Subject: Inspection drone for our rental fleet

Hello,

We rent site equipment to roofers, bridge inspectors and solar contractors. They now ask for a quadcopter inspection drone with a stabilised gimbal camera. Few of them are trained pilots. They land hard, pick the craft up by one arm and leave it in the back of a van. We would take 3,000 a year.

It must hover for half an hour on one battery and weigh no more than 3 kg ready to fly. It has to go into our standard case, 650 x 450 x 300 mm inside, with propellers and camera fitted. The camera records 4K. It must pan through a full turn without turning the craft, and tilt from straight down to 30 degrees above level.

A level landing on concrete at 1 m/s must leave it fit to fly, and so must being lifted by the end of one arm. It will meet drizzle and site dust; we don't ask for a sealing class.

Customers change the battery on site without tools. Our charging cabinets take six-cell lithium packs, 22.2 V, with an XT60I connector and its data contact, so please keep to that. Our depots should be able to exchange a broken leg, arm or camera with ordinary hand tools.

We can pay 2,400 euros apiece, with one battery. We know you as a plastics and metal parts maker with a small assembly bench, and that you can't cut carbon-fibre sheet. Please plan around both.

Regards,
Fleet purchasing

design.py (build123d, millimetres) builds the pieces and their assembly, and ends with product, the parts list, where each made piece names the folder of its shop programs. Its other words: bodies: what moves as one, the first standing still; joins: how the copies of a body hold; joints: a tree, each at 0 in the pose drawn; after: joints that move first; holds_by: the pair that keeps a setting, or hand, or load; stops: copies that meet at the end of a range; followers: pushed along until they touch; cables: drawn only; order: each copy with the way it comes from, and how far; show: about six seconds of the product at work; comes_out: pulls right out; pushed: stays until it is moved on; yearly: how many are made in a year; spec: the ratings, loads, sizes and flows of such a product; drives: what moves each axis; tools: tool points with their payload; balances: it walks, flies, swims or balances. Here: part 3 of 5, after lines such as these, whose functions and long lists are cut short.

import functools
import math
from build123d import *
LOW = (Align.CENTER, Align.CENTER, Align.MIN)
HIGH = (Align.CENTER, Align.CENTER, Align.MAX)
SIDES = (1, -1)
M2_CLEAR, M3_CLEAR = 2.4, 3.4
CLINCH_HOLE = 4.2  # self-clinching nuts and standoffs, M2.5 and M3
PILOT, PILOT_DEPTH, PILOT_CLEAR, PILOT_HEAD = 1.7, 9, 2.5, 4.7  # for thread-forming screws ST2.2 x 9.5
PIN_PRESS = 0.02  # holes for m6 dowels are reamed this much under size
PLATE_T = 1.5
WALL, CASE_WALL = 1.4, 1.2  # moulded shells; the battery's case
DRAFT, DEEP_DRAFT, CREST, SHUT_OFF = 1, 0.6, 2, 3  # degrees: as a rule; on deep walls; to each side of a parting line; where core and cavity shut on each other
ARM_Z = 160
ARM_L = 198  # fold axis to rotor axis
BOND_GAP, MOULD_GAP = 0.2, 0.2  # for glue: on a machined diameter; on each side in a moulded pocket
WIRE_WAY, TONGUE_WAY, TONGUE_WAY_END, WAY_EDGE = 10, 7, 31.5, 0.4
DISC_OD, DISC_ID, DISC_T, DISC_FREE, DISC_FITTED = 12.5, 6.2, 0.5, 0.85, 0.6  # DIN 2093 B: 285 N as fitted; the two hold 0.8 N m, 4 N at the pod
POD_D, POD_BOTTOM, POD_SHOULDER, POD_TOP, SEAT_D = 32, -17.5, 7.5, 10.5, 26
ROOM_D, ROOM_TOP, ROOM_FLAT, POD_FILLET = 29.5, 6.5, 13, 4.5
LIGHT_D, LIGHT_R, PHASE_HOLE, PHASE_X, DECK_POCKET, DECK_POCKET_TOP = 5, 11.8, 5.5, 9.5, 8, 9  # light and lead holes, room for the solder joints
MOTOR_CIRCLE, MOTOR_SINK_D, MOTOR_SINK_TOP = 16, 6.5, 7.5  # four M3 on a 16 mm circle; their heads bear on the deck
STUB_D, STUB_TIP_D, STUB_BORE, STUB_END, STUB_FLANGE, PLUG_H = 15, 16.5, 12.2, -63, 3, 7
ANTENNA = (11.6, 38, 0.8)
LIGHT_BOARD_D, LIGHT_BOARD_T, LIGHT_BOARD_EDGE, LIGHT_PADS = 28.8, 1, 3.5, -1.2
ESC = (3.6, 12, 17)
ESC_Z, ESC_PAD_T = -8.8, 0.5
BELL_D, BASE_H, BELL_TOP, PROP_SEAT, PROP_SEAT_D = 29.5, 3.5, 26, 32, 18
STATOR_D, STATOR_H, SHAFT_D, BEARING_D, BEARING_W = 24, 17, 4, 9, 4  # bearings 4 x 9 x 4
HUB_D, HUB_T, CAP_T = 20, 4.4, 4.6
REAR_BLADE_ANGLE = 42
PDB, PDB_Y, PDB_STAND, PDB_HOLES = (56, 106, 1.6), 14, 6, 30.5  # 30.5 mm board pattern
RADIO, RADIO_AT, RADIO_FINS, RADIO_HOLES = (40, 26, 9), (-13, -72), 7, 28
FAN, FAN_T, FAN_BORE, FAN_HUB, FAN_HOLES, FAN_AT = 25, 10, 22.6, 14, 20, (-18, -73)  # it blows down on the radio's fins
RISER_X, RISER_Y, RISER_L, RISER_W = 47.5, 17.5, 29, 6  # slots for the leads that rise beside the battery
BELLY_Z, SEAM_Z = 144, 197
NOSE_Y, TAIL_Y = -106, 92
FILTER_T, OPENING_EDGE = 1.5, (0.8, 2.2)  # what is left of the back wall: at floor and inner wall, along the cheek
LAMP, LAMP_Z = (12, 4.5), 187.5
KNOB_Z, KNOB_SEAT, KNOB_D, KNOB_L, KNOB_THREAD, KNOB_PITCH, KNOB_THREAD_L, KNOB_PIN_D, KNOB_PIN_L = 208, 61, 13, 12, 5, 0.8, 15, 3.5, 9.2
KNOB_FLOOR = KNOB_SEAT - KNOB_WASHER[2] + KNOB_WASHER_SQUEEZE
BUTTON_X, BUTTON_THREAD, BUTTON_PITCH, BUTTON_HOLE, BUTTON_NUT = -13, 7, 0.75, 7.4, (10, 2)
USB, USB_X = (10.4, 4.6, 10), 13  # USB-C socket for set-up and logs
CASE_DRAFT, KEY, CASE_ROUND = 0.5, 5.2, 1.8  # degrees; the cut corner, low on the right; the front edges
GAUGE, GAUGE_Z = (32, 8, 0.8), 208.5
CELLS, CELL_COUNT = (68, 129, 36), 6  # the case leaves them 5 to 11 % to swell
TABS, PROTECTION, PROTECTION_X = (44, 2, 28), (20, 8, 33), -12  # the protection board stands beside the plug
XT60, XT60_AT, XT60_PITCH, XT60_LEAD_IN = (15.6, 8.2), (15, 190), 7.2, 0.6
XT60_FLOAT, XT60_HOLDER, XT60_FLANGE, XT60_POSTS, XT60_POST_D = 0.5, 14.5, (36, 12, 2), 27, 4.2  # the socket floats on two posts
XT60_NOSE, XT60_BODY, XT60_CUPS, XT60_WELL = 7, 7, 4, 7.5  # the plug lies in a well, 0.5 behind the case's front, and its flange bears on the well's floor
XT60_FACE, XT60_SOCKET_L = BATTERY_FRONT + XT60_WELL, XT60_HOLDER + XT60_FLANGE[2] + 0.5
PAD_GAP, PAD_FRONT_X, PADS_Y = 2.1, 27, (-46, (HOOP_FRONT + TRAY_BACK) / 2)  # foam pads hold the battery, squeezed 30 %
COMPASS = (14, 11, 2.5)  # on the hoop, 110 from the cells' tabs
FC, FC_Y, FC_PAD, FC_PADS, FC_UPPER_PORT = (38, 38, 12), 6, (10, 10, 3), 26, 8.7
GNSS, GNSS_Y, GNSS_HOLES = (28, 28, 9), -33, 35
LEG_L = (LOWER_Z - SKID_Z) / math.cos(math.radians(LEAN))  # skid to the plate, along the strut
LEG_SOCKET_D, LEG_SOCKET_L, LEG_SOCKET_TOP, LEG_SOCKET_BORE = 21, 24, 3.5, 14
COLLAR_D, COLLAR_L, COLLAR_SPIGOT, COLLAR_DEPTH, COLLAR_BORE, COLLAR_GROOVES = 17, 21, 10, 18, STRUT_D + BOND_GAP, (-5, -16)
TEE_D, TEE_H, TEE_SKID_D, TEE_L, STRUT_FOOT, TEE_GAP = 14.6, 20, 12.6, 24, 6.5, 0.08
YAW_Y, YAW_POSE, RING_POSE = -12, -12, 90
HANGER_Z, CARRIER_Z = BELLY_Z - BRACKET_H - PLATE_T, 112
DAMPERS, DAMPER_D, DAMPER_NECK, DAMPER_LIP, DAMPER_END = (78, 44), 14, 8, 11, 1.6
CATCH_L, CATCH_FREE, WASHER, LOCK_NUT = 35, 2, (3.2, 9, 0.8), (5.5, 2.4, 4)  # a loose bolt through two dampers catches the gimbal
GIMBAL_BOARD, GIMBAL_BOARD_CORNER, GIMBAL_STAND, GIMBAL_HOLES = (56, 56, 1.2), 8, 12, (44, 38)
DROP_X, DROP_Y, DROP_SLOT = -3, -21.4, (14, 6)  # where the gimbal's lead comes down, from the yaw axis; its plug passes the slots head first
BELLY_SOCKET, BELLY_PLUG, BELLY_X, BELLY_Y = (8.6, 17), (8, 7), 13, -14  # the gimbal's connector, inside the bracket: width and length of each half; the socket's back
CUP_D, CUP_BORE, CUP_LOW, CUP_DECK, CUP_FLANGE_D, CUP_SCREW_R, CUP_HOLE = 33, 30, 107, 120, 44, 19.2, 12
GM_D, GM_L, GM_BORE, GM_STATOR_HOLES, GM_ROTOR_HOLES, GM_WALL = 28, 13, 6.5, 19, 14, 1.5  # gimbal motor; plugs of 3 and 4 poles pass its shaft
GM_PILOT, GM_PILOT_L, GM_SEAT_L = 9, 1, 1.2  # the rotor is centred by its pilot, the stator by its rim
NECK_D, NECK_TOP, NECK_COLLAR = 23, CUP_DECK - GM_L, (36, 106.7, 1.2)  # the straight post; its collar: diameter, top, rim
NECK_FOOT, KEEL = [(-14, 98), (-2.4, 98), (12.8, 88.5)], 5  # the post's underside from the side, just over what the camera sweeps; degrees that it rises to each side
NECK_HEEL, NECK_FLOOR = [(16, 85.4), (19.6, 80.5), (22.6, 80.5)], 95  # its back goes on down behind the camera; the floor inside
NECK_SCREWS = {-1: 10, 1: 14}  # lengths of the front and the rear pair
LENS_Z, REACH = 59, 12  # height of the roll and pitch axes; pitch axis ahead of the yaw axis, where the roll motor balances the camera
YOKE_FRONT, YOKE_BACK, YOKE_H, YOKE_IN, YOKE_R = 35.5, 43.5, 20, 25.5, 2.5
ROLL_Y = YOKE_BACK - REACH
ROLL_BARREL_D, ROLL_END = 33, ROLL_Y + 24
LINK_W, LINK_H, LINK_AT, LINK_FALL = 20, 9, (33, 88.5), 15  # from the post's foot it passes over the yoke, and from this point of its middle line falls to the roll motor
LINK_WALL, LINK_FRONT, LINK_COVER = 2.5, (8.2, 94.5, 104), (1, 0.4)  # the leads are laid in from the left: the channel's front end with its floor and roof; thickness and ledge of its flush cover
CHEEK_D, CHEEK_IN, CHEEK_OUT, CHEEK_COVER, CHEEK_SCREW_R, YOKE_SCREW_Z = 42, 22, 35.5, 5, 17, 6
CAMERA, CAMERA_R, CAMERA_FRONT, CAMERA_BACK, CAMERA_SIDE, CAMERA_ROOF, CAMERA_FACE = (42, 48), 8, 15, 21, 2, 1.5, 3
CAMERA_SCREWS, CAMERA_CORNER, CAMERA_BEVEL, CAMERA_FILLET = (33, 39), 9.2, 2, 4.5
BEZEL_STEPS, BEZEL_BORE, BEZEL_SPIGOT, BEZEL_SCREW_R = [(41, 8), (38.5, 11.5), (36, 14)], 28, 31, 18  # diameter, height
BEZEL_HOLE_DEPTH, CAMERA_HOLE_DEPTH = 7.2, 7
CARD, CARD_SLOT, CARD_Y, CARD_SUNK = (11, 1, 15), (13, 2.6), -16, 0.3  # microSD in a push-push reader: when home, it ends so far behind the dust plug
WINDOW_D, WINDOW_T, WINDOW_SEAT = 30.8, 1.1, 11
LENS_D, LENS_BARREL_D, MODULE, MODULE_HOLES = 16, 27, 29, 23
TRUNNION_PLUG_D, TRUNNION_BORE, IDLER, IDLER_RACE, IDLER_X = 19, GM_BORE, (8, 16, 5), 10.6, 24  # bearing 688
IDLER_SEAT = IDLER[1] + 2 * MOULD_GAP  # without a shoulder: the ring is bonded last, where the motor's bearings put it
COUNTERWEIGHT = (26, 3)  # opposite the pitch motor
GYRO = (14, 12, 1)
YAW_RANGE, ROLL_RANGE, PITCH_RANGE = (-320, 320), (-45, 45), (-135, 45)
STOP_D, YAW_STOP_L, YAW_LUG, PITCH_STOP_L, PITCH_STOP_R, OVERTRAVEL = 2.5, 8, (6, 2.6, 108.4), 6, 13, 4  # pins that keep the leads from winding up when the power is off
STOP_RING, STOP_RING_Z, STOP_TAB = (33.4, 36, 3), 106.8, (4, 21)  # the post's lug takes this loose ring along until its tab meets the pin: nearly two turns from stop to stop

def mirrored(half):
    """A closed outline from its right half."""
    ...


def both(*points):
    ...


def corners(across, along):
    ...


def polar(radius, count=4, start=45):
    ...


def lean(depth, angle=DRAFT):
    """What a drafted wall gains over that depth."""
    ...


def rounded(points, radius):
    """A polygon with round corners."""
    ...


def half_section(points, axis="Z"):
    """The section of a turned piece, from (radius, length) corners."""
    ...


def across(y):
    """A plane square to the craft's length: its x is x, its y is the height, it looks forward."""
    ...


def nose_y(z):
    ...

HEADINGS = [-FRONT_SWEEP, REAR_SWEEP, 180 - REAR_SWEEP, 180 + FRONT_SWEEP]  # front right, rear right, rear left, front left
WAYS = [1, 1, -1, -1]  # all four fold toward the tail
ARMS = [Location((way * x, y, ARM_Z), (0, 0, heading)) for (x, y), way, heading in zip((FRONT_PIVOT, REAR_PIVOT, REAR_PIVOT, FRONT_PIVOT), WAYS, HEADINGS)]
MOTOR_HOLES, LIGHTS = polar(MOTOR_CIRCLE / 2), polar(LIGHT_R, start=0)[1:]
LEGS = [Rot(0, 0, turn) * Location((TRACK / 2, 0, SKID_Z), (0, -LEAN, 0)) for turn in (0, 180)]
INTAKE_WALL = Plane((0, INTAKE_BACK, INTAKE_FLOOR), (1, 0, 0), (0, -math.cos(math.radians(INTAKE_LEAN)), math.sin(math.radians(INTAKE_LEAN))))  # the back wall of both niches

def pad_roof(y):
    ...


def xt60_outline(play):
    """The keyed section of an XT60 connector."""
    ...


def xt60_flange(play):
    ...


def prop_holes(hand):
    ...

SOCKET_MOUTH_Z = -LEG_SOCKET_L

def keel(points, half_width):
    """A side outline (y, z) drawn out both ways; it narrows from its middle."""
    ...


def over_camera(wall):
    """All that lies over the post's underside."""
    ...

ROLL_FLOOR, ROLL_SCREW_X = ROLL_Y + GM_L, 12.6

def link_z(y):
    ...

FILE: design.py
def link_outline(grow):
    """The leads' channel from the side: x is the craft's y."""
    (front, floor, roof), half, back, end = LINK_FRONT, LINK_H / 2 - LINK_WALL, NECK_HEEL[-1][0] - LINK_WALL, ROLL_END - LINK_WALL
    run = [(y, link_z(y) + side * half) for y, side in ((back - 1, -1), (LINK_AT[0], -1), (end, -1), (end, 1), (LINK_AT[0], 1), (back, 1))]
    with BuildSketch() as outline:
        add(rounded([(front, roof), (front, floor), *run, (back, roof)], 1))
        if grow:
            offset(amount=grow)
    return outline.sketch


def link_way():
    """From inside the post to the room behind the roll motor."""
    side, (cover, ledge) = Plane.YZ.offset(-LINK_W / 2), LINK_COVER
    with BuildPart() as channel:
        extrude(side * link_outline(0), LINK_W - WALL, taper=DEEP_DRAFT)
        extrude(side.offset(cover) * link_outline(ledge), -2 * cover)
    return channel.part


def make_link_cover():
    with BuildPart() as cover:
        extrude(Pos(0, -LINK_AT[1]) * link_outline(LINK_COVER[1] - MOULD_GAP / 2), LINK_COVER[0])
    return cover.part


def neck_room():
    with BuildPart() as room:
        with BuildSketch(Plane.XY.offset(NECK_TOP)):
            Circle(NECK_D / 2 - WALL)
        extrude(amount=-20, taper=DRAFT)
        add(over_camera(WALL), mode=Mode.INTERSECT)
        split(bisect_by=Plane.XY.offset(NECK_FLOOR))
    return room.part


def neck_seat(y):
    """The height at which a rotor screw's head bears."""
    return NECK_TOP + 2.6 - NECK_SCREWS[1 if y > 0 else -1]


def neck_sinks(length=8):
    with BuildPart() as sinks:
        with Locations(*[(x, y, neck_seat(y)) for x, y in polar(GM_ROTOR_HOLES / 2)]):
            Cylinder(2.25, length, align=HIGH)
    return sinks.part


def roll_room():
    """Behind the roll motor's seat, and up to the link."""
    depth = ROLL_END - ROLL_FLOOR - GM_WALL
    with BuildPart() as room:
        with BuildSketch(across(ROLL_END)), Locations((0, LENS_Z)):
            Circle(ROLL_BARREL_D / 2 - WALL)
        extrude(amount=depth, taper=DRAFT)
        with BuildSketch(across(ROLL_END)), Locations((0, LENS_Z)):
            Rectangle(LINK_W - 2 * LINK_WALL, link_z(ROLL_END) + 2 - LENS_Z, align=(Align.CENTER, Align.MIN))
        extrude(amount=depth - 1, taper=DRAFT)
    return room.part


def make_yaw_arm():
    """A straight post from the yaw motor down to the camera, scooped out in front for its sweep; from its foot a hollow link runs to the roll motor."""
    collar, collar_top, rim = NECK_COLLAR
    half, heel, back = LINK_H / 2, NECK_HEEL[-1][0], ROLL_END + 6
    with BuildPart() as arm:
        revolve(half_section([(0, 80), (NECK_D / 2, 80), (NECK_D / 2, collar_top - rim - 1), (collar / 2, collar_top - rim), (collar / 2, collar_top), (NECK_D / 2, collar_top), (NECK_D / 2, NECK_TOP), (0, NECK_TOP)]), Axis.Z)
        with BuildPart(mode=Mode.SUBTRACT):
            Box(2 * NECK_D, 2 * NECK_D, 2 * (collar_top - 5))
            add(over_camera(0), mode=Mode.SUBTRACT)
        with BuildPart() as link:
            under = [(y, link_z(y) - half) for y in (heel, LINK_AT[0], ROLL_FLOOR)]
            over = [(y, link_z(y) + half) for y in (back, LINK_AT[0], heel)]
            add(keel([(NECK_FOOT[1][0], NECK_TOP + 5), *NECK_FOOT[1:], *NECK_HEEL, *under, (ROLL_FLOOR, LENS_Z + 8), (back, LENS_Z + 8), *over, (heel, NECK_TOP + 5)], LINK_W / 2))
            fillet([e for e in link.edges() if abs(e.center().X) > LINK_W / 2 - 0.01 and e.center().Y > heel - 1.5 and e.center().Z > link_z(e.center().Y)], 0.8)
            split(bisect_by=across(ROLL_END), keep=Keep.TOP)
            split(bisect_by=Plane.XY.offset(collar_top), keep=Keep.BOTTOM)
        with BuildSketch(Plane.XY.offset(collar_top)), Locations((0, STOP_TAB[1])):  # lug that takes the stop ring along; it passes under the pin
            Rectangle(*YAW_LUG[:2], align=(Align.CENTER, Align.MAX))
        extrude(amount=YAW_LUG[2] - collar_top)
        with Locations(across(ROLL_END)), Locations((0, LENS_Z)):
            Cylinder(ROLL_BARREL_D / 2, ROLL_END - ROLL_Y - 1, align=LOW)
        with BuildPart(mode=Mode.SUBTRACT):
            add(neck_room())
            with BuildSketch(Plane.XY.offset(NECK_TOP - 20)), PolarLocations(GM_ROTOR_HOLES / 2 + 3, 4, 45):  # bosses for the rotor's screws
                SlotCenterToCenter(6, 5.7)
            extrude(amount=20, taper=DRAFT, mode=Mode.SUBTRACT)
        with Locations((0, 0, NECK_TOP)):
            Cylinder(GM_PILOT / 2 + MOULD_GAP / 4, 2.5, align=HIGH, mode=Mode.SUBTRACT)
            with Locations(*polar(GM_ROTOR_HOLES / 2)):
                Cylinder(M2_CLEAR / 2, 16, align=HIGH, mode=Mode.SUBTRACT)
        add(neck_sinks(), mode=Mode.SUBTRACT)
        add(link_way(), mode=Mode.SUBTRACT)
        add(roll_room(), mode=Mode.SUBTRACT)
        with Locations(across(ROLL_END)), Locations((0, LENS_Z)):
            with Locations(*both((ROLL_SCREW_X + 0.6, 0))):
                Cone(2.6, 2.8, ROLL_END - ROLL_FLOOR - GM_WALL, align=LOW)
            with Locations(*both((ROLL_SCREW_X, 0))):
                Cylinder(PILOT / 2, PILOT_DEPTH, align=LOW, mode=Mode.SUBTRACT)
        with Locations(Plane((0, ROLL_FLOOR, LENS_Z), (1, 0, 0), (0, -1, 0))):  # the roll motor's seat
            Cylinder(GM_D / 2 + MOULD_GAP / 2, GM_SEAT_L, align=LOW, mode=Mode.SUBTRACT)
            with Locations((0, 0, GM_SEAT_L)):
                Cone(ROLL_BARREL_D / 2 - WALL - 0.3, ROLL_BARREL_D / 2 - WALL, GM_L - GM_SEAT_L, align=LOW, mode=Mode.SUBTRACT)
            Cylinder(CUP_HOLE / 2, GM_WALL, align=HIGH, mode=Mode.SUBTRACT)
            with Locations(*polar(GM_STATOR_HOLES / 2)):
                Cylinder(M2_CLEAR / 2, GM_WALL, align=HIGH, mode=Mode.SUBTRACT)
    return arm.part


def make_stop_ring():
    """Turns freely round the yaw cup, on the post's collar"""
    bore, outside, height = STOP_RING
    with BuildPart() as ring:
        with BuildSketch():
            Circle(outside / 2)
            Rectangle(STOP_TAB[0], STOP_TAB[1], align=(Align.CENTER, Align.MAX))
            Circle(bore / 2, mode=Mode.SUBTRACT)
        extrude(amount=height)
    return ring.part


def make_roll_cover():
    with BuildPart() as cover:
        with BuildSketch():
            Circle(ROLL_BARREL_D / 2)
            RectangleRounded(LINK_W, link_z(ROLL_END) + LINK_H / 2 - LENS_Z, 2.5, align=(Align.CENTER, Align.MAX))
            with Locations(*both((ROLL_SCREW_X, 0))):
                Circle(PILOT_CLEAR / 2, mode=Mode.SUBTRACT)
        extrude(amount=PLATE_T)
    return cover.part


YOKE_SPLIT, YOKE_SCREW_GRIP, YOKE_DOWEL = 18, 2, (4.2, 1.5)  # two hollow dowels round the screws register the idler arm: one in a hole, one in a slot
YOKE_MID, YOKE_WAY, YOKE_CHANNEL = (YOKE_FRONT + YOKE_BACK) / 2, (4.6, 5.2), (-21, 9)  # the leads' way through the joint; the ends of the bridge's open channel
YOKE_SCREWS, PITCH_SEAT = [(YOKE_MID, side * YOKE_SCREW_Z) for side in SIDES], CAMERA[0] / 2 + GM_L


def yoke_face(side, x=CHEEK_OUT):
    """A plane on a cheek that looks inward: its x is the craft's y."""
    return Plane((side * x, 0, 0), (0, 1, 0), (-side, 0, 0))


def yoke_tail_room(side):
    """The leads' way along an arm, under the cheek cover's tail."""
    with BuildPart() as room:
        with BuildSketch(yoke_face(side)), Locations((YOKE_BACK - WALL, 0)):
            RectangleRounded(YOKE_BACK - WALL - GM_D / 2 - 2.5, YOKE_H - 2 * WALL, YOKE_R - WALL, align=(Align.MAX, Align.CENTER))
        extrude(amount=CHEEK_OUT - YOKE_IN - WALL, taper=DRAFT if side > 0 else SHUT_OFF)
    return room.part


def yoke_side(side):
    """Cheek, arm and bridge up to the joint, about the point where the roll and pitch axes meet."""
    with BuildPart() as form:
        with Locations(yoke_face(side)):
            Cone(CHEEK_D / 2, CHEEK_D / 2 - lean(CHEEK_OUT - CHEEK_IN), CHEEK_OUT - CHEEK_IN, align=LOW)
        for front, end in ((0, YOKE_IN), (YOKE_FRONT, side * YOKE_SPLIT)):
            with BuildSketch(yoke_face(side)), Locations((YOKE_BACK, 0)):
                RectangleRounded(YOKE_BACK - front, YOKE_H, YOKE_R, align=(Align.MAX, Align.CENTER))
            extrude(amount=CHEEK_OUT - end, taper=CASE_DRAFT)
        add(yoke_tail_room(side), mode=Mode.SUBTRACT)
    return form.part

def yoke_channel():
    """The bridge is open toward the camera's back."""
    with BuildPart() as channel:
        with BuildSketch(across(YOKE_FRONT - 1)), Locations((sum(YOKE_CHANNEL) / 2, 0)):
            RectangleRounded(YOKE_CHANNEL[1] - YOKE_CHANNEL[0], YOKE_H - 3.6, 1.5)
        extrude(amount=YOKE_FRONT - 1 - YOKE_BACK + GM_WALL, taper=CREST)
    return channel.part


def yoke_tunnel():
    """From the pitch motor's arm into the channel."""
    with BuildPart() as tunnel:
        with BuildSketch(yoke_face(-1, YOKE_IN + WALL + 0.5)), Locations((YOKE_MID - 0.2, 0)):
            RectangleRounded(YOKE_WAY[0], YOKE_H - 4.6, 1)
        extrude(amount=YOKE_IN + WALL + YOKE_CHANNEL[0] + 1.5, taper=DRAFT)
    return tunnel.part


def make_yoke():
    with BuildPart() as yoke:
        add(yoke_side(-1))
        with BuildPart(mode=Mode.SUBTRACT):  # the pitch motor's pocket, round two bosses
            with Locations(yoke_face(-1, PITCH_SEAT)):
                Cone(CHEEK_D / 2 - WALL - 0.45, CHEEK_D / 2 - WALL - 0.2, PITCH_SEAT - CHEEK_IN, align=LOW)
                with Locations((0, CHEEK_SCREW_R + 0.8), (0, -CHEEK_SCREW_R - 0.8)):
                    Cone(3.1, 2.9, PILOT_DEPTH, align=LOW, mode=Mode.SUBTRACT)
                Cylinder(GM_D / 2 + WALL, GM_SEAT_L, align=LOW, mode=Mode.SUBTRACT)
        with Locations(yoke_face(-1, PITCH_SEAT)):
            Cylinder(GM_D / 2 + MOULD_GAP / 2, GM_SEAT_L, align=LOW, mode=Mode.SUBTRACT)
        with Locations(yoke_face(-1)):
            Cylinder(CUP_HOLE / 2, GM_WALL, align=LOW, mode=Mode.SUBTRACT)
            with Locations(*polar(GM_STATOR_HOLES / 2)):
                Cylinder(M2_CLEAR / 2, GM_WALL, align=LOW, mode=Mode.SUBTRACT)
            with Locations((0, CHEEK_SCREW_R), (0, -CHEEK_SCREW_R)):
                Cylinder(PILOT / 2, PILOT_DEPTH, align=LOW, mode=Mode.SUBTRACT)
        with BuildSketch(across(YOKE_BACK)):  # a true land for the roll motor's rotor
            RectangleRounded(22, YOKE_H - 2 * YOKE_R - 0.6, 2)
        extrude(amount=1)
        add(yoke_channel(), mode=Mode.SUBTRACT)
        add(yoke_tunnel(), mode=Mode.SUBTRACT)
        with Locations(across(YOKE_BACK)):
            Cylinder(GM_PILOT / 2 + MOULD_GAP / 4, GM_WALL, align=LOW, mode=Mode.SUBTRACT)
            with Locations(*polar(GM_ROTOR_HOLES / 2)):
                Cylinder(M2_CLEAR / 2, GM_WALL, align=LOW, mode=Mode.SUBTRACT)
        with BuildSketch(Plane.YZ.offset(YOKE_SPLIT)), Locations((YOKE_MID, 0)):
            RectangleRounded(*YOKE_WAY, 1)
        extrude(amount=YOKE_CHANNEL[1] - YOKE_SPLIT - 1, taper=DRAFT, mode=Mode.SUBTRACT)
        with Locations(Plane.YZ.offset(YOKE_SPLIT)), Locations(*YOKE_SCREWS):
            Cylinder(PILOT / 2, PILOT_DEPTH - 1, align=HIGH, mode=Mode.SUBTRACT)
        with BuildSketch(Plane.YZ.offset(YOKE_SPLIT)):
            with Locations(YOKE_SCREWS[0]):
                Circle((YOKE_DOWEL[0] + MOULD_GAP) / 2)
            with Locations(YOKE_SCREWS[1]):
                SlotCenterToCenter(0.6, YOKE_DOWEL[0] + MOULD_GAP, rotation=90)
        extrude(amount=-YOKE_DOWEL[1] - MOULD_GAP, mode=Mode.SUBTRACT)
    return yoke.part


def idler_room():
    """The idler's cheek inside, and the ways from its arm to the joint."""
    with BuildPart() as room:
        with Locations(yoke_face(1)):
            Cone(CHEEK_D / 2 - WALL, CHEEK_D / 2 - WALL - 0.2, CHEEK_OUT - CHEEK_IN - WALL, align=LOW)
            with Locations(*YOKE_SCREWS):
                Cone(PILOT_HEAD / 2 + 0.1, PILOT_HEAD / 2 - 0.1, CHEEK_OUT - YOKE_SPLIT - YOKE_SCREW_GRIP, align=LOW)
        with BuildSketch(yoke_face(1, YOKE_IN + WALL)), Locations((YOKE_MID, 0)):
            RectangleRounded(*YOKE_WAY, 1)
        extrude(amount=YOKE_IN + WALL - YOKE_SPLIT, taper=DRAFT)
    return room.part


def make_idler_arm():
    depth = CHEEK_OUT - CHEEK_IN - WALL
    with BuildPart() as arm:
        add(yoke_side(1))
        add(idler_room(), mode=Mode.SUBTRACT)
        with Locations(yoke_face(1)), Locations((0, CHEEK_SCREW_R + 0.8), (0, -CHEEK_SCREW_R - 0.8)):
            Cone(2.7, 2.9, depth, align=LOW)
        with Locations(yoke_face(1)), Locations((0, CHEEK_SCREW_R), (0, -CHEEK_SCREW_R)):
            Cylinder(PILOT / 2, depth - 1, align=LOW, mode=Mode.SUBTRACT)
        with Locations(Plane.YZ.offset(CHEEK_IN)):  # the idler bearing's seat
            seat = IDLER_X + IDLER[2] + 0.5 - CHEEK_IN
            Cone(IDLER_SEAT / 2 + 1.8, IDLER_SEAT / 2 + 1.6, seat, align=LOW)
            Cone(IDLER_SEAT / 2, IDLER_SEAT / 2 - lean(seat, DEEP_DRAFT), seat, align=LOW, mode=Mode.SUBTRACT)
        with Locations(Plane.YZ.offset(YOKE_SPLIT)), Locations(*YOKE_SCREWS):
            Cylinder(YOKE_DOWEL[0] / 2, YOKE_DOWEL[1], align=HIGH)
        with Locations(Plane.YZ.offset(YOKE_SPLIT + YOKE_SCREW_GRIP)), Locations(*YOKE_SCREWS):
            Cylinder(PILOT_CLEAR / 2, YOKE_SCREW_GRIP + YOKE_DOWEL[1], align=HIGH, mode=Mode.SUBTRACT)
        with BuildSketch(Plane.YZ.offset(CHEEK_IN)):  # the stop pin's track
            with BuildLine(mode=Mode.PRIVATE):
                track = CenterArc((0, 0), PITCH_STOP_R, -PITCH_RANGE[1] - OVERTRAVEL, PITCH_RANGE[1] - PITCH_RANGE[0] + 2 * OVERTRAVEL)
            SlotArc(track, STOP_D + 0.8)
        extrude(amount=WALL, mode=Mode.SUBTRACT)
    return arm.part


CHEEK_SCREW_SEAT, CHEEK_ROOM = 1.5, CHEEK_COVER - 1.3


def cheek_room(wall):
    with BuildPart() as room:
        revolve(half_section([(0, 0), (CHEEK_D / 2 - wall, 0), (CHEEK_D / 2 - wall, 0.5), (CHEEK_D / 2 - 3.8 - wall, CHEEK_ROOM), (0, CHEEK_ROOM)]), Axis.Z)
    return room.part


def make_cheek_cover():
    """Its tail closes the leads' way along the yoke's arm."""
    with BuildPart() as cover:
        revolve(half_section([(0, 0), (CHEEK_D / 2, 0), (CHEEK_D / 2, 1), (CHEEK_D / 2 - 4.5, CHEEK_COVER), (0, CHEEK_COVER)]), Axis.Z)
        fillet(cover.edges().filter_by(GeomType.CIRCLE).sort_by(Axis.Z)[-1], 5)
        with BuildSketch():
            RectangleRounded(YOKE_BACK, YOKE_H, YOKE_R, align=(Align.MIN, Align.CENTER))
        extrude(amount=WALL, taper=CREST)
        with BuildPart(mode=Mode.SUBTRACT):
            add(cheek_room(WALL))
            with Locations((0, CHEEK_SCREW_R), (0, -CHEEK_SCREW_R)):
                Cone(3.4, 3.6, CHEEK_COVER, align=LOW, mode=Mode.SUBTRACT)
        with Locations((0, CHEEK_SCREW_R, CHEEK_COVER), (0, -CHEEK_SCREW_R, CHEEK_COVER)):
            CounterBoreHole(PILOT_CLEAR / 2, PILOT_HEAD / 2, CHEEK_COVER - CHEEK_SCREW_SEAT)
    return cover.part


def make_counterweight():
    with BuildPart() as weight:
        Cylinder(COUNTERWEIGHT[0] / 2, COUNTERWEIGHT[1], align=LOW)
    return weight.part


def camera_room():
    """The housing's pocket; its cut corners take the back's screws."""
    x, y = CAMERA[0] / 2 - CAMERA_SIDE, CAMERA[1] / 2 - CAMERA_ROOF
    return rounded(mirrored([(x - CAMERA_CORNER, -y), (x, CAMERA_CORNER - y), (x, y - CAMERA_CORNER), (x - CAMERA_CORNER, y)]), CAMERA_FILLET)


BEZEL_SCREWS = [(0, BEZEL_SCREW_R), (0, -BEZEL_SCREW_R)]


def make_camera_housing():
    """The lens looks along +z; the pitch axis is x."""
    with BuildPart() as housing:
        with BuildSketch(Plane.XY.offset(CAMERA_FRONT)):
            RectangleRounded(*CAMERA, CAMERA_R)
        extrude(amount=-CAMERA_FRONT - CAMERA_BACK)
        chamfer(housing.edges().group_by(Axis.Z)[-1], CAMERA_BEVEL)
        extrude(Pos(0, 0, -CAMERA_BACK) * camera_room(), CAMERA_BACK + CAMERA_FRONT - CAMERA_FACE, mode=Mode.SUBTRACT)
        with BuildSketch(Plane.XY.offset(CAMERA_FRONT)):
            Circle(BEZEL_SPIGOT / 2)
            with Locations(*BEZEL_SCREWS):
                Circle(PILOT_CLEAR / 2)
        extrude(amount=-CAMERA_FACE, mode=Mode.SUBTRACT)
        with Locations(*[(x, y, -CAMERA_BACK) for x, y in corners(*CAMERA_SCREWS)]):
            Cylinder(1, CAMERA_HOLE_DEPTH, align=LOW, mode=Mode.SUBTRACT)
        with Locations(Plane.YZ):
            Cylinder(TRUNNION_PLUG_D / 2, CAMERA[0], align=LOW, mode=Mode.SUBTRACT)
            with Locations((0, -PITCH_STOP_R)):
                Cylinder((STOP_D - PIN_PRESS) / 2, CAMERA[0], align=LOW, mode=Mode.SUBTRACT)
            Cylinder(GM_PILOT / 2, CAMERA[0], align=HIGH, mode=Mode.SUBTRACT)  # in line with the trunnion's seat
            with Locations(*polar(GM_ROTOR_HOLES / 2)):
                Cylinder(M2_CLEAR / 2, CAMERA[0], align=HIGH, mode=Mode.SUBTRACT)
    return housing.part


def make_camera_back():
    with BuildPart() as back:
        with BuildSketch():
            RectangleRounded(*CAMERA, CAMERA_R)
            with Locations(*corners(*CAMERA_SCREWS), *corners(MODULE_HOLES, MODULE_HOLES)):
                Circle(M2_CLEAR / 2, mode=Mode.SUBTRACT)
            with Locations((0, CARD_Y)):
                RectangleRounded(*CARD_SLOT, 0.8, mode=Mode.SUBTRACT)
        extrude(amount=PLATE_T)
    return back.part


BEZEL_OUTSIDE = [point for (d, top), bottom in zip(BEZEL_STEPS[::-1], [z for _, z in BEZEL_STEPS[-2::-1]] + [0]) for point in ((d / 2 - 0.6, top), (d / 2 - lean(top - bottom), top - 0.6), (d / 2, bottom))]
BEZEL_INSIDE = [(WINDOW_D / 2 + 1.1, BEZEL_STEPS[-1][1]), (WINDOW_D / 2 + MOULD_GAP, BEZEL_STEPS[-1][1] - 1), (WINDOW_D / 2 + MOULD_GAP, WINDOW_SEAT), (BEZEL_BORE / 2 - 0.1, WINDOW_SEAT), (BEZEL_BORE / 2 + 0.1, -2)]
BEZEL_CORE = [(15.8, 0), (19, 0), (18.8, 6.4), (17.6, 7.4), (17.5, 9.4), (16, 9.4)]  # it is cored from behind
BEZEL_PILOT = [(BEZEL_SPIGOT / 2 - MOULD_GAP / 2, 0), (BEZEL_SPIGOT / 2 - MOULD_GAP / 2, -1.6), (BEZEL_SPIGOT / 2 - 0.5, -2)]


def make_bezel():
    """Plastic, so that the camera balances on its pitch axis."""
    with BuildPart() as bezel:
        revolve(half_section([*BEZEL_OUTSIDE, *BEZEL_PILOT, *reversed(BEZEL_INSIDE)]), Axis.Z)
        with BuildPart(mode=Mode.SUBTRACT):
            revolve(half_section(BEZEL_CORE), Axis.Z)
            with BuildSketch(Plane.XY.offset(WINDOW_SEAT)):  # two webs are left for the screws
                Rectangle(4.6, 2 * BEZEL_STEPS[0][0])
            extrude(amount=-WINDOW_SEAT, taper=DRAFT, mode=Mode.SUBTRACT)
        with Locations(*BEZEL_SCREWS):
            Cylinder(PILOT / 2, BEZEL_HOLE_DEPTH, align=LOW, mode=Mode.SUBTRACT)
    return bezel.part


TRUNNION_END, TRUNNION_FOOT = IDLER_X + IDLER[2], CAMERA[0] / 2 - CAMERA_SIDE
TRUNNION_OUTSIDE = [(IDLER[0] / 2 - 0.3, TRUNNION_END), (IDLER[0] / 2 + 0.004, TRUNNION_END - 0.3), (IDLER[0] / 2 + 0.004, IDLER_X), (IDLER[0] / 2 + 1, IDLER_X), (IDLER[0] / 2 + 1, CAMERA[0] / 2 + 0.6),
                    (TRUNNION_PLUG_D / 2 + 1, CAMERA[0] / 2 + 0.6), (TRUNNION_PLUG_D / 2 + 1, CAMERA[0] / 2),
                    (TRUNNION_PLUG_D / 2 + 0.025, CAMERA[0] / 2), (TRUNNION_PLUG_D / 2 + 0.025, TRUNNION_FOOT + 0.3), (TRUNNION_PLUG_D / 2 - 0.2, TRUNNION_FOOT)]


def make_trunnion():
    """Hollow for the camera's lead; it plugs the hole through which the pitch motor's screws are driven"""
    with BuildPart() as trunnion:
        revolve(half_section([(TRUNNION_BORE / 2, TRUNNION_END), *TRUNNION_OUTSIDE, (TRUNNION_BORE / 2, TRUNNION_FOOT)]), Axis.Z)
    return trunnion.part


# ---------------------------------------------------------------- circuit boards
PDB_NOTCH, XT30_BACK, XT30_PITCH = (7, 13), 12.5, 5


def make_power_board():
    with BuildPart() as board:
        with BuildSketch():
            RectangleRounded(*PDB[:2], 2)
            with Locations((DROP_X, -PDB[1] / 2)):
                SlotOverall(2 * PDB_NOTCH[1], PDB_NOTCH[0], rotation=90, mode=Mode.SUBTRACT)
            with Locations(*corners(PDB_HOLES, PDB_HOLES)):
                Circle(1.6, mode=Mode.SUBTRACT)
            with Locations(*BATTERY_PADS):
                Circle(1.5, mode=Mode.SUBTRACT)
            with Locations(*[(x - math.copysign(XT30_BACK, x), y + side * XT30_PITCH / 2) for x, y, _ in POWER_PORTS for side in SIDES]):
                Circle(0.95, mode=Mode.SUBTRACT)
        extrude(amount=PDB[2])
    return board.part


def make_gimbal_board():
    with BuildPart() as board:
        with BuildSketch():
            Rectangle(*GIMBAL_BOARD[:2])
            chamfer(vertices(), GIMBAL_BOARD_CORNER)
            Circle(CUP_HOLE / 2, mode=Mode.SUBTRACT)
            with Locations(*corners(*GIMBAL_HOLES)):
                Circle(1.6, mode=Mode.SUBTRACT)
        extrude(amount=GIMBAL_BOARD[2])
    return board.part


def make_light_board():
    """Three green LEDs look up through the pod's deck into the light ring; the motor's screws pass it without touching."""
    with BuildPart() as board:
        with BuildSketch():
            Circle(LIGHT_BOARD_D / 2)
            split(bisect_by=Plane.YZ.offset(LIGHT_BOARD_EDGE), keep=Keep.BOTTOM)
            with Locations(*MOTOR_HOLES):
                Circle(MOTOR_SINK_D / 2, mode=Mode.SUBTRACT)
        extrude(amount=LIGHT_BOARD_T)
    return board.part


def make_antenna_board():
    with BuildPart() as board:
        with BuildSketch():
            RectangleRounded(*ANTENNA[:2], 1)
        extrude(amount=ANTENNA[2])
    return board.part


def make_gyro_board():
    with BuildPart() as board:
        with BuildSketch():
            RectangleRounded(*GYRO[:2], 1)
        extrude(amount=GYRO[2])
    return board.part


# ---------------------------------------------------------------- bought parts
def make_ring(bore, outside, width):
    with BuildPart() as ring:
        with BuildSketch():
            Circle(outside / 2)
            Circle(bore / 2, mode=Mode.SUBTRACT)
        extrude(amount=width)
    return ring.part


def make_disc(diameter, height, edge=0):
    with BuildPart() as disc:
        Cylinder(diameter / 2, height, align=LOW)
        if edge:
            chamfer(disc.edges().filter_by(GeomType.CIRCLE), edge)
    return disc.part


def make_oring(bore, cord):
    with BuildPart() as ring:
        Torus((bore + cord) / 2, cord / 2)
    return ring.part


def make_slot_grommet():
    """Snaps over a plate that lies on z = 0."""
    with BuildPart() as grommet:
        with BuildSketch(Plane.XY.offset(-0.8)):
            SlotOverall(RISER_L + 2, RISER_W + 2, rotation=90)
            SlotOverall(RISER_L - 1.6, RISER_W - 1.6, rotation=90, mode=Mode.SUBTRACT)
        extrude(amount=PLATE_T + 1.6)
        with BuildSketch():
            SlotOverall(RISER_L + 4, RISER_W + 4, rotation=90)
            SlotOverall(RISER_L, RISER_W, rotation=90, mode=Mode.SUBTRACT)
        extrude(amount=PLATE_T, mode=Mode.SUBTRACT)
    return grommet.part


def make_grommet(hole, length, wall):
    """A cable bush; its flange lies on z = 0."""
    outside = hole - BOND_GAP / 2
    with BuildPart() as grommet:
        revolve(half_section([(outside / 2 - wall, wall), (outside / 2 + wall, wall), (outside / 2 + wall, 0), (outside / 2, 0), (outside / 2, -length), (outside / 2 - wall, -length)]), Axis.Z)
    return grommet.part


def make_strain_relief():
    """Grips an arm's sleeved leads where they leave the block, so that folding pulls at no plug; its flange lies on z = 0."""
    with BuildPart() as bush:
        revolve(half_section([(3.1, 1), (WIRE_WAY / 2 + 1, 1), (WIRE_WAY / 2 + 1, 0), (WIRE_WAY / 2 + 0.15, 0), (WIRE_WAY / 2 + 0.15, -2), (WIRE_WAY / 2 - 0.3, -2.5), (3.1, -2.5)]), Axis.Z)
    return bush.part


def make_disc_spring():
    """Unloaded; its outer edge stands on z = 0."""
    cone = DISC_FREE - DISC_T
    with BuildPart() as disc:
        revolve(half_section([(DISC_OD / 2, 0), (DISC_OD / 2, DISC_T), (DISC_ID / 2, DISC_FREE), (DISC_ID / 2, cone)]), Axis.Z)
    return disc.part


def make_motor_base():
    with BuildPart() as base:
        with BuildSketch():
            Circle(SEAT_D / 2 - 0.2)
            with Locations((SEAT_D / 2, 0)):  # the leads' notch
                SlotCenterToCenter(SEAT_D - 2 * PHASE_X, PHASE_HOLE, mode=Mode.SUBTRACT)
            with Locations(*MOTOR_HOLES):
                Circle(1.5, mode=Mode.SUBTRACT)
        extrude(amount=BASE_H)
        Cylinder(BEARING_D / 2 + 1, BELL_TOP - 3, align=LOW)  # bearing tube
        Cylinder(BEARING_D / 2 - 1, BELL_TOP, align=LOW, mode=Mode.SUBTRACT)
        Cylinder(BEARING_D / 2, 1 + BEARING_W, align=LOW, mode=Mode.SUBTRACT)
        with Locations((0, 0, BELL_TOP - 3 - BEARING_W)):
            Cylinder(BEARING_D / 2, BEARING_W, align=LOW, mode=Mode.SUBTRACT)
    return base.part


def make_windings(outside, bore, bottom, height):
    """Twelve wound teeth."""
    with BuildPart() as stator:
        with Locations((0, 0, bottom + height / 2)):
            Cylinder(outside / 2, height - 1.6)
            Cylinder(outside / 2 - 0.7, height)
            Cylinder(bore / 2, height, mode=Mode.SUBTRACT)
            with PolarLocations(outside / 2, 12):
                Box(outside / 3, 0.9, height, mode=Mode.SUBTRACT)
    return stator.part


def make_motor_bell(hand):
    with BuildPart() as bell:
        revolve(half_section([(0, 0.3), (SHAFT_D / 2, 0.3), (SHAFT_D / 2, BELL_TOP - 3), (2.8, BELL_TOP - 3), (2.8, BELL_TOP - 1.5), (STATOR_D / 2 + 0.3, BELL_TOP - 1.5), (STATOR_D / 2 + 0.3, BASE_H + 0.3),
                              (BELL_D / 2 - 0.9, BASE_H + 0.3), (BELL_D / 2 - 0.9, 0.8), (BELL_D / 2, 0.8), (BELL_D / 2, BELL_TOP - 0.6), (BELL_D / 2 - 0.6, BELL_TOP), (PROP_SEAT_D / 2, BELL_TOP),
                              (PROP_SEAT_D / 2, PROP_SEAT), (SHAFT_D / 2, PROP_SEAT), (SHAFT_D / 2, PROP_SEAT + 3.2), (SHAFT_D / 2 - 0.4, PROP_SEAT + 3.6), (0, PROP_SEAT + 3.6)]), Axis.Z)
        with Locations((0, 0, BELL_TOP)), PolarLocations(10.8, 6):  # air windows
            Box(2.4, 7, 4, mode=Mode.SUBTRACT)
        with Locations(*[(x, y, PROP_SEAT) for x, y in prop_holes(hand)]):
            Cylinder(1.5, 7, align=HIGH, mode=Mode.SUBTRACT)
    return bell.part


GM_BEARING, GM_BASE = (8, 12, 2.5), 3.5


def make_gimbal_stator():
    """Base with the encoder's board inside, and bearing tube."""
    with BuildPart() as base:
        Cylinder(GM_D / 2, GM_BASE, align=LOW)
        chamfer(base.edges().sort_by(Axis.Z)[0], 0.3)
        Cylinder(GM_BEARING[1] / 2 + 0.8, GM_L - 3.5, align=LOW)
        Cylinder(GM_BEARING[0] / 2 + 0.3, GM_L, align=LOW, mode=Mode.SUBTRACT)
        with Locations((0, 0, GM_BASE)):
            Cylinder(GM_BEARING[1] / 2, GM_L, align=LOW, mode=Mode.SUBTRACT)
        with Locations(*polar(GM_STATOR_HOLES / 2)):
            Cylinder(1, 3.2, align=LOW, mode=Mode.SUBTRACT)
    return base.part


def make_gimbal_rotor():
    """Cup with its magnets, on a hollow shaft."""
    pilot = GM_PILOT / 2 - 0.01
    with BuildPart() as rotor:
        revolve(half_section([(GM_BORE / 2, 0.5), (GM_BEARING[0] / 2, 0.5), (GM_BEARING[0] / 2, GM_L - 3.2), (11.3, GM_L - 3.2), (11.3, GM_BASE + 0.4), (GM_D / 2, GM_BASE + 0.4),
                              (GM_D / 2, GM_L - 0.5), (GM_D / 2 - 0.5, GM_L), (pilot, GM_L), (pilot, GM_L + GM_PILOT_L - 0.3), (pilot - 0.3, GM_L + GM_PILOT_L), (GM_BORE / 2, GM_L + GM_PILOT_L)]), Axis.Z)
        with Locations(*[(x, y, GM_L) for x, y in polar(GM_ROTOR_HOLES / 2)]):
            Cylinder(1, 3.2, align=HIGH, mode=Mode.SUBTRACT)
    return rotor.part


def make_damper():
    top = HANGER_Z - CARRIER_Z
    with BuildPart() as damper:
        with BuildSketch(Plane.XZ):
            with BuildLine():
                neck, lip = DAMPER_NECK / 2, DAMPER_LIP / 2
                low = Polyline((2, -DAMPER_END), (neck - 0.3, -DAMPER_END), (lip - 0.6, -0.5), (lip - 0.6, 0), (neck, 0), (neck, PLATE_T), (lip, PLATE_T))
                high = Polyline((lip, top), (neck, top), (neck, top + PLATE_T), (lip - 0.6, top + PLATE_T), (lip - 0.6, top + PLATE_T + 0.5), (neck - 0.3, top + PLATE_T + DAMPER_END), (2, top + PLATE_T + DAMPER_END))
                ThreePointArc(low @ 1, (DAMPER_D / 2, (top + PLATE_T) / 2), high @ 0)
                ThreePointArc(high @ 1, (DAMPER_D / 2 - 2.2, (top + PLATE_T) / 2), low @ 0)
            make_face()
        revolve(axis=Axis.Z)
    return damper.part


MODULE_BOARD_Z = 4 - CAMERA_BACK


def make_camera_module():
    """Sensor board on four posts, card reader, lens holder and barrel."""
    with BuildPart() as module:
        with Locations(*[(x, y, -CAMERA_BACK) for x, y in corners(MODULE_HOLES, MODULE_HOLES)]):
            Cylinder(2, 4, align=LOW)
            Cylinder(1, 3.5, align=LOW, mode=Mode.SUBTRACT)
        with Locations((0, 0, -CAMERA_BACK)):
            Box(14, 14, 4, align=LOW)  # the processor bears on the back, which cools it
        with BuildSketch(Plane.XY.offset(MODULE_BOARD_Z)):
            RectangleRounded(MODULE, MODULE, 3)
        extrude(amount=1.6)
        with Locations((0, 0, MODULE_BOARD_Z)):
            Box(20, 20, 8, align=LOW)
        with Locations((0, CARD_Y, CARD_SUNK + 2 - CAMERA_BACK)):
            Box(CARD_SLOT[0] + 1, CARD_SLOT[1] + 1, CARD[2], align=LOW)
            Box(CARD[0] + 0.1, CARD[1] + 0.05, CARD[2] - 2, align=LOW, mode=Mode.SUBTRACT)
        front = CAMERA_FRONT + WINDOW_SEAT - 1
        revolve(half_section([(0, MODULE_BOARD_Z), (9, MODULE_BOARD_Z), (9, 6), (LENS_BARREL_D / 2, 10), (LENS_BARREL_D / 2, front), (LENS_BARREL_D / 2 - 1.5, front),
                              (LENS_D / 2, front - 2), (LENS_D / 2, front - 4), (0, front - 4)]), Axis.Z)
    return module.part


def make_card():
    with BuildPart() as card:
        Box(*CARD, align=LOW)
        fillet(card.edges().filter_by(Axis.Y), 0.8)
    return card.part


def make_card_plug():
    """Its flange lies on z = 0."""
    with BuildPart() as plug:
        with BuildSketch():
            RectangleRounded(CARD_SLOT[0] + 3, CARD_SLOT[1] + 1.4, 1.5)
        extrude(amount=-0.8)
        with BuildSketch():
            RectangleRounded(CARD_SLOT[0] + 0.2, CARD_SLOT[1] + 0.2, 0.9)
        extrude(amount=PLATE_T)
    return plug.part


def make_lens():
    with BuildPart() as lens:
        with BuildSketch(Plane.XZ):
            with BuildLine():
                rim = Polyline((0, 4), (0, 0), (LENS_D / 2 - 0.02, 0), (LENS_D / 2 - 0.02, 2))
                TangentArc(rim @ 0, rim @ 1, tangent=(1, 0))
            make_face()
        revolve(axis=Axis.Z)
    return lens.part


def make_cell_pack():
    """Six pouch cells, with the protection board on their tabs."""
    layer = CELLS[2] / CELL_COUNT
    with BuildPart() as pack:
        with BuildSketch(Plane.XZ):
            with GridLocations(1, layer, 1, CELL_COUNT):
                RectangleRounded(CELLS[0], layer, 2)
        extrude(amount=CELLS[1])
        with Locations((0, -CELLS[1] - TABS[1] / 2, 0)):
            Box(*TABS)
        with Locations((PROTECTION_X, -CELLS[1] - TABS[1] - PROTECTION[1] / 2, 0)):
            Box(*PROTECTION)
    return pack.part


def make_xt60_plug():
    """The battery's half; it mates along +z at z = 0, the face of its flange."""
    with BuildPart() as plug:
        extrude(xt60_outline(-1.1), XT60_NOSE)
        chamfer(plug.edges().group_by(Axis.Z)[-1], XT60_LEAD_IN)
        extrude(xt60_outline(0), -XT60_BODY)
        with BuildSketch():
            add(xt60_flange(0))
            with Locations(*both((XT60_POSTS / 2, 0))):
                Circle(PILOT_CLEAR / 2, mode=Mode.SUBTRACT)
        extrude(amount=-XT60_FLANGE[2])
        with Locations(*both((XT60_PITCH / 2, 0))):
            Cylinder(1.8, XT60_NOSE, align=LOW, mode=Mode.SUBTRACT)
            Cylinder(2, XT60_BODY + XT60_CUPS, align=HIGH)
        Cylinder(0.5, XT60_BODY + XT60_CUPS, align=HIGH)
    return plug.part


def make_xt60_socket():
    with BuildPart() as socket:
        extrude(xt60_outline(0), XT60_SOCKET_L)
        extrude(xt60_outline(-1), XT60_NOSE + 0.5, mode=Mode.SUBTRACT)
        chamfer(socket.faces().sort_by(Axis.Z)[0].inner_wires()[0].edges(), XT60_LEAD_IN)
        with Locations(*[(x, y, 1) for x, y in both((XT60_PITCH / 2, 0))]):
            Cylinder(1.75, XT60_NOSE, align=LOW)
        with BuildSketch(Plane.XY.offset(XT60_HOLDER + MOULD_GAP)):
            add(xt60_flange(0))
            with Locations(*both((XT60_POSTS / 2, 0))):
                Circle(XT60_POST_D / 2 + XT60_FLOAT, mode=Mode.SUBTRACT)
        extrude(amount=XT60_FLANGE[2])
    return socket.part


def make_gauge():
    """Membrane with a key and four lights."""
    with BuildPart() as gauge:
        with BuildSketch():
            RectangleRounded(*GAUGE[:2], 2)
        extrude(amount=GAUGE[2])
        with Locations((11, 0, GAUGE[2])):
            Cylinder(2.8, 0.4, align=LOW)
        with Locations((-4, 0, GAUGE[2])), GridLocations(5, 1, 4, 1):
            Box(3, 1.5, 0.3, align=LOW)
    return gauge.part


def make_usb_socket():
    """The panel's face is z = 0."""
    with BuildPart() as socket:
        with BuildSketch():
            RectangleRounded(*USB[:2], 1.4)
        extrude(amount=-USB[2])
        with BuildSketch():
            RectangleRounded(USB[0] + 2.6, USB[1] + 2.6, 2.5)
        extrude(amount=1.2)
        with BuildSketch(Plane.XY.offset(1.2)):
            SlotOverall(8.4, 2.6)  # USB-C
        extrude(amount=-6.2, mode=Mode.SUBTRACT)
    return socket.part


def make_compass():
    with BuildPart() as unit:
        with BuildSketch():
            RectangleRounded(*COMPASS[:2], 1)
        extrude(amount=COMPASS[2])
    return unit.part


def make_connector(width, depth, height, out):
    """A side-entry socket that ends at x = 0, with its keyed plug standing out along +x."""
    with BuildPart() as connector:
        Box(depth, width, height, align=(Align.MAX, Align.CENTER, Align.MIN))
        with Locations((0, 0, height / 2)):
            Box(out, width - 1, height - 0.6, align=(Align.MIN, Align.CENTER, Align.CENTER))
        with Locations((0, 0, height - 0.3)):
            Box(out - 0.5, width / 3, 0.6, align=(Align.MIN, Align.CENTER, Align.CENTER))
    return connector.part


BELLY_WAY, BELLY_BARB, BELLY_LATCH = (6.8, 8), (0.7, 5), (0.9, 4)  # the socket's hollow: width, depth; the barb: height, distance from the mouth; the latch: thickness, width


def make_belly_socket():
    """Its mouth is z = 0, and the plug comes from +z; one cut corner keys it."""
    side, (way_w, way_l), (barb, behind) = -BELLY_SOCKET[0] / 2, BELLY_WAY, BELLY_BARB
    with BuildPart() as socket:
        Box(BELLY_SOCKET[0], BELLY_SOCKET[0], BELLY_SOCKET[1], align=HIGH)
        extrude(belly_key(way_w), -way_l, mode=Mode.SUBTRACT)
        with BuildSketch(Plane.XZ):
            Polygon((side, -behind), (side, 2.5 - behind), (side - barb, -behind), align=None)
        extrude(amount=BELLY_LATCH[1] / 2, both=True)
    return socket.part


def belly_key(width):
    with BuildSketch() as outline:
        Rectangle(width, width)
        chamfer(outline.vertices().sort_by_distance((width, width, 0))[0], 1.5)
    return outline.sketch


def make_belly_plug():
    """A thumb on the latch's tail lifts its hook off the barb."""
    side, (barb, behind) = -BELLY_SOCKET[0] / 2, BELLY_BARB
    arm, hook = side - barb - 0.1, -behind - 0.1
    with BuildPart() as plug:
        Box(BELLY_PLUG[0], BELLY_PLUG[0], BELLY_PLUG[1], align=LOW)
        extrude(belly_key(BELLY_WAY[0] - 0.2), 0.3 - BELLY_WAY[1])
        chamfer(plug.edges().group_by(Axis.Z)[0], 0.4)
        with BuildSketch(Plane.XZ):
            Polygon((0, 3), (0, 4.2), (arm, 4.2), (arm, BELLY_PLUG[1] + 1), (arm - BELLY_LATCH[0], BELLY_PLUG[1] + 1), (arm - BELLY_LATCH[0], hook - 2), (arm, hook - 2),
                    (side - 0.1, hook - 0.5), (side - 0.1, hook), (arm, hook), (arm, 3), align=None)
        extrude(amount=BELLY_LATCH[1] / 2, both=True)
    return plug.part


def make_speed_controller():
    """Potted; its heat spreader looks along +x."""
    with BuildPart() as esc:
        Box(*ESC)
        fillet(esc.edges().filter_by(Axis.Z).group_by(Axis.X)[0], 0.6)
    return esc.part


def make_thermal_pad():
    with BuildPart() as pad:
        Box(ESC_PAD_T, ESC[1] - 0.5, ESC[2])
    return pad.part


def make_flight_controller():
    with BuildPart() as unit:
        with BuildSketch():
            RectangleRounded(*FC[:2], 4)
        extrude(amount=FC[2])
        chamfer(unit.edges().group_by(Axis.Z)[-1], 1.5)
        with Locations((FC[0] / 2, 4, 5)):
            Box(4, 16, 3)
        with Locations((0, -FC[1] / 2, FC_UPPER_PORT)):
            Box(8, 4, 3)
    return unit.part


def make_receiver():
    with BuildPart() as unit:
        with BuildSketch():
            RectangleRounded(*GNSS[:2], 3)
            SlotCenterToCenter(GNSS_HOLES, 7)
            with Locations(*both((GNSS_HOLES / 2, 0))):
                Circle(PILOT_CLEAR / 2, mode=Mode.SUBTRACT)
        extrude(amount=PLATE_T)
        with BuildSketch():
            RectangleRounded(GNSS[0] - 3, GNSS[1] - 3, 2)  # patch antenna
        extrude(amount=GNSS[2])
        Box(20, 22, 4, align=HIGH)
    return unit.part


def make_radio():
    with BuildPart() as unit:
        Box(*RADIO, align=LOW)
        fillet(unit.edges().filter_by(Axis.Z), 2)
        with Locations((0, 0, RADIO[2])), GridLocations(3.6, 1, 10, 1):
            Box(1.2, RADIO[1], RADIO_FINS, align=LOW)
        with Locations(*both((RADIO_HOLES / 2, 0))):
            Cylinder(1.5, 6, align=LOW, mode=Mode.SUBTRACT)
    return unit.part


def make_fan_frame():
    with BuildPart() as frame:
        with BuildSketch():
            RectangleRounded(FAN, FAN, 2)
            Circle(FAN_BORE / 2, mode=Mode.SUBTRACT)
            with Locations(*corners(FAN_HOLES, FAN_HOLES)):
                Circle(1.4, mode=Mode.SUBTRACT)
        extrude(amount=FAN_T)
        with BuildSketch():
            Circle(FAN_HUB / 2)
            with PolarLocations(FAN_BORE / 2 - 2, 3, 90):
                Rectangle(5.6, 3)
        extrude(amount=1.8)
        Cylinder(1, FAN_T - 2, align=LOW)
    return frame.part


def make_fan_rotor():
    with BuildPart() as rotor:
        with Locations((0, 0, 2.2)):
            Cylinder(FAN_HUB / 2, FAN_T - 2.7, align=LOW)
        with Locations((0, 0, FAN_T / 2 + 0.8)), PolarLocations(FAN_HUB / 2 + 1.2, 7):
            Box(4.2, 7, 0.6, rotation=(45, 0, 0))
        Cylinder(1.03, FAN_T - 2, align=LOW, mode=Mode.SUBTRACT)
    return rotor.part


def make_nose_lamp():
    with BuildPart() as lamp:
        with BuildSketch():
            RectangleRounded(*LAMP, 1.4)
        extrude(amount=WALL + 0.4)
        Box(LAMP[0] + 5, LAMP[1] + 3, 4, align=HIGH)
    return lamp.part


def make_led():
    with BuildPart() as led:
        Cylinder(1.5, 5.2, align=LOW)
        fillet(led.edges().sort_by(Axis.Z)[-1], 1.4)
        Cylinder(1.9, 1, align=LOW)
        with Locations(*both((1.25, 0))):
            Box(0.5, 0.5, 4, align=HIGH)
    return led.part


def make_button():
    """A sealed latching push button with a changeover contact and a threaded neck; the panel's face is z = 0."""
    with BuildPart() as button:
        revolve(half_section([(0, 3.5), (2.2, 3.5), (2.5, 3.2), (2.5, 1.6), (4.6, 1.6), (5, 1.2), (5, 0), (BUTTON_THREAD / 2, 0), (BUTTON_THREAD / 2, -12), (0, -12)]), Axis.Z)
        with Locations((0, 0, -12)), GridLocations(2, 1, 3, 1):
            Box(0.5, 2, 3, align=HIGH)
    return button.part


def make_button_nut():
    with BuildPart() as nut:
        with BuildSketch():
            RegularPolygon(BUTTON_NUT[0] / 2, 6, major_radius=False)
            Circle(BUTTON_THREAD / 2, mode=Mode.SUBTRACT)
        extrude(amount=BUTTON_NUT[1])
    return nut.part


HEADS = {("ISO7380", 3): (5.7, 1.65, 2), ("ISO7380", 2.5): (4.7, 1.4, 1.5), ("ISO4762", 3): (5.5, 3, 2.5), ("ISO7045", 2): (4, 1.6, 0), ("TAPPING", 2.2): (4.2, 1.8, 0)}  # across, high, key


def make_screw(standard, d, length):
    head, high, key = HEADS[standard, d]
    tip = (0.2, 0.8 * d) if standard == "TAPPING" else (0.38 * d, 0.12 * d)
    with BuildPart() as screw:
        with BuildSketch(Plane.XZ):
            with BuildLine():
                rim = {"ISO7380": 0.15, "ISO4762": 0.9}.get(standard, 0.42) * high
                top = {"ISO7380": 0.21, "ISO4762": 0.445}.get(standard, 0.3) * head
                shank = Polyline((top, high), (0, high), (0, -length), (tip[0], -length), (d / 2, tip[1] - length), (d / 2, 0), (head / 2, 0), (head / 2, rim))
                SagittaArc(shank @ 1, shank @ 0, -0.08 * (high - rim + head / 2 - top))
            make_face()
        revolve(axis=Axis.Z)
        with BuildSketch(Plane.XY.offset(high)):
            if key:
                RegularPolygon(key / 2, 6, major_radius=False)
            else:
                Rectangle(0.5 * head, 0.5)
                Rectangle(0.5, 0.5 * head)
        extrude(amount=-0.55 * high, mode=Mode.SUBTRACT)
    return screw.part


def make_sunk_screw(d, length):
    """ISO 10642; the head's top is z = 0."""
    head = 1.12 * d
    with BuildPart() as screw:
        revolve(half_section([(0, 0), (0, -length), (0.4 * d, -length), (d / 2, 0.1 * d - length), (d / 2, d / 2 - head), (head, 0)]), Axis.Z)
        with BuildSketch():
            RegularPolygon(d / 3, 6, major_radius=False)
        extrude(amount=-0.44 * d, mode=Mode.SUBTRACT)
    return screw.part


def make_set_screw(d, length):
    with BuildPart() as screw:
        Cylinder(d / 2, length, align=HIGH)
        chamfer(screw.edges().sort_by(Axis.Z)[0], 0.12 * d)
        with BuildSketch():
            RegularPolygon(d / 4, 6, major_radius=False)
        extrude(amount=-0.4 * d, mode=Mode.SUBTRACT)
    return screw.part


def make_lock_nut():
    flats, nut_h, height = LOCK_NUT
    with BuildPart() as nut:
        with BuildSketch():
            RegularPolygon(flats / 2, 6, major_radius=False)
        extrude(amount=nut_h)
        Cylinder(flats / 2 - 0.15, height, align=LOW)
        chamfer(nut.edges().sort_by(Axis.Z)[-1], 0.4)
        Cylinder(1.5, height, align=LOW, mode=Mode.SUBTRACT)
    return nut.part


def make_clinch_nut(d):
    with BuildPart() as nut:
        revolve(half_section([(d / 2, -0.9), (CLINCH_HOLE / 2, -0.9), (CLINCH_HOLE / 2, 0), (3.15, 0), (3.15, 1.5), (d / 2, 1.5)]), Axis.Z)
    return nut.part

def make_insert(d, length):
    with BuildPart() as insert:
        Cylinder(d / 2 + 0.5, length, align=HIGH)
        Cylinder(d / 2, length, align=HIGH, mode=Mode.SUBTRACT)
    return insert.part


# ---------------------------------------------------------------- places
FLIP = Rot(180, 0, 0)
TO_X, TO_NOSE, TO_TAIL = Rot(0, 90, 0), Rot(90, 0, 0), Rot(-90, 0, 0)  # turn +z that way
HINGES = [arm if way > 0 else arm * FLIP for arm, way in zip(ARMS, WAYS)]
SLEEVES = [arm * Rot(-90, 0, 0) if arm.position.Y < 0 else arm for arm in ARMS]  # in front the stud points down, behind the latch points up
PODS = [arm * Pos(ARM_L, 0, 0) for arm in ARMS]
MOTORS = [pod * Pos(0, 0, POD_TOP) for pod in PODS]
BLADE_HEADINGS = [90, 180 - REAR_BLADE_ANGLE, REAR_BLADE_ANGLE, 90]
HANDS = [1, -1, 1, -1]
BELLS = [motor * Rot(0, 0, blade - heading) for motor, blade, heading in zip(MOTORS, BLADE_HEADINGS, HEADINGS)]
HUBS = [bell * Pos(0, 0, PROP_SEAT + HUB_T / 2) for bell in BELLS]
PIVOTS = [arm * turn for arm in ARMS for turn in (Location(), FLIP)]  # the upper and the lower one of each hinge
LIGHT_BOARD_Z = ROOM_TOP - LIGHT_BOARD_T
ESC_FACE = ROOM_FLAT - ESC_PAD_T - ESC[0]
ANTENNA_TOP = STUB_END + 2 + ANTENNA[1]
LEG_TOPS = [leg * Pos(0, 0, LEG_L) for leg in LEGS]
COLLARS = [top * Pos(0, 0, SOCKET_MOUTH_Z) for top in LEG_TOPS]
STRUT_L = LEG_L - LEG_SOCKET_L - COLLAR_L + COLLAR_DEPTH - STRUT_FOOT
KNOBS = [Location((side * KNOB_SEAT, 0, KNOB_Z), (0, side * 90, 0)) for side in SIDES]
KNOB_FLOORS = [knob * Pos(0, 0, KNOB_FLOOR - KNOB_SEAT) for knob in KNOBS]
FILTERS = [INTAKE_WALL.offset(-WALL - FILTER_T).location, INTAKE_WALL.offset(-WALL).location * Rot(0, 180, 0)]
XT60_PLACE = Pos(XT60_AT[0], XT60_FACE, XT60_AT[1]) * TO_NOSE
COMPASS_AT = Pos(0, PADS_Y[1], pad_roof(PADS_Y[1]) + CASE_WALL)
USB_AT = Pos(USB_X, TAIL_Y, ARM_Z) * TO_TAIL
LAMP_Y, LED_BACK = nose_y(LAMP_Z - LAMP[1]) + WALL, WALL + 1.6  # their flanges lie against the leaning wall
BASE_AT = Pos(0, YAW_Y, 0)
BELLY_AT = BASE_AT * Pos(BELLY_X, BELLY_Y + BELLY_SOCKET[1], BELLY_Z - BELLY_SOCKET[0] / 2) * TO_TAIL
YAWED = BASE_AT * Rot(0, 0, YAW_POSE)
CENTRE = YAWED * Pos(0, -REACH, LENS_Z)
CAMERA_AT = CENTRE * TO_NOSE
CHEEKS = [CENTRE * Rot(0, side * 90, 0) * Rot(0, 0, 90) * Pos(0, 0, CHEEK_OUT) for side in SIDES]
GM_ROTORS = [YAWED * Pos(0, 0, CUP_DECK) * FLIP, YAWED * Pos(0, ROLL_Y + GM_L, LENS_Z) * TO_NOSE, CENTRE * Pos(-CAMERA[0] / 2 - GM_L, 0, 0) * TO_X]  # yaw, roll, pitch
GM_STATORS = [BASE_AT * Pos(0, 0, CUP_DECK) * FLIP, *GM_ROTORS[1:]]
GIMBAL_TOP = CARRIER_Z + GIMBAL_STAND + GIMBAL_BOARD[2]

# Sockets with their plugs: width, depth, height, how far the plug stands out; then x, y and heading on the board
XT30, PICO_LOCK = (10, 13, 5.2, 7), (11.3, 6.1, 2, 2.5)
GH3, GH4, GH5 = [(1.25 * poles + 3.3, 4.1, 4.3, 3) for poles in (3, 4, 5)]
SH2, SH3, SH4, SH6, SH14 = [(poles + 2, 4.3, 2.9, 2.5) for poles in (2, 3, 4, 6, 14)]
SUR3, SUR4 = [(0.8 * poles + 2.2, 2.7, 1.8, 1.5) for poles in (3, 4)]  # on one board, two sockets are alike only if their pins are
PDB_X, PDB_Y_END = PDB[0] / 2, PDB[1] / 2
POWER_PORTS = [(PDB_X, -34.5, 0), (PDB_X, 34.5, 0), (-PDB_X, 34.5, 180), (-PDB_X, -34.5, 180)]
SIGNAL_PORTS = [(PDB_X, -46.7, 0), (PDB_X, 22.4, 0), (-PDB_X, 22.4, 180), (-PDB_X, -46.7, 180)]
SERVICE_PORTS = {"status": (PDB_X, -5.5, 0), "lamp": (-PDB_X, -4, 180), "fan": (-PDB_X, 5, 180)}
BUTTON_PORT = (0, PDB_Y_END, 90)
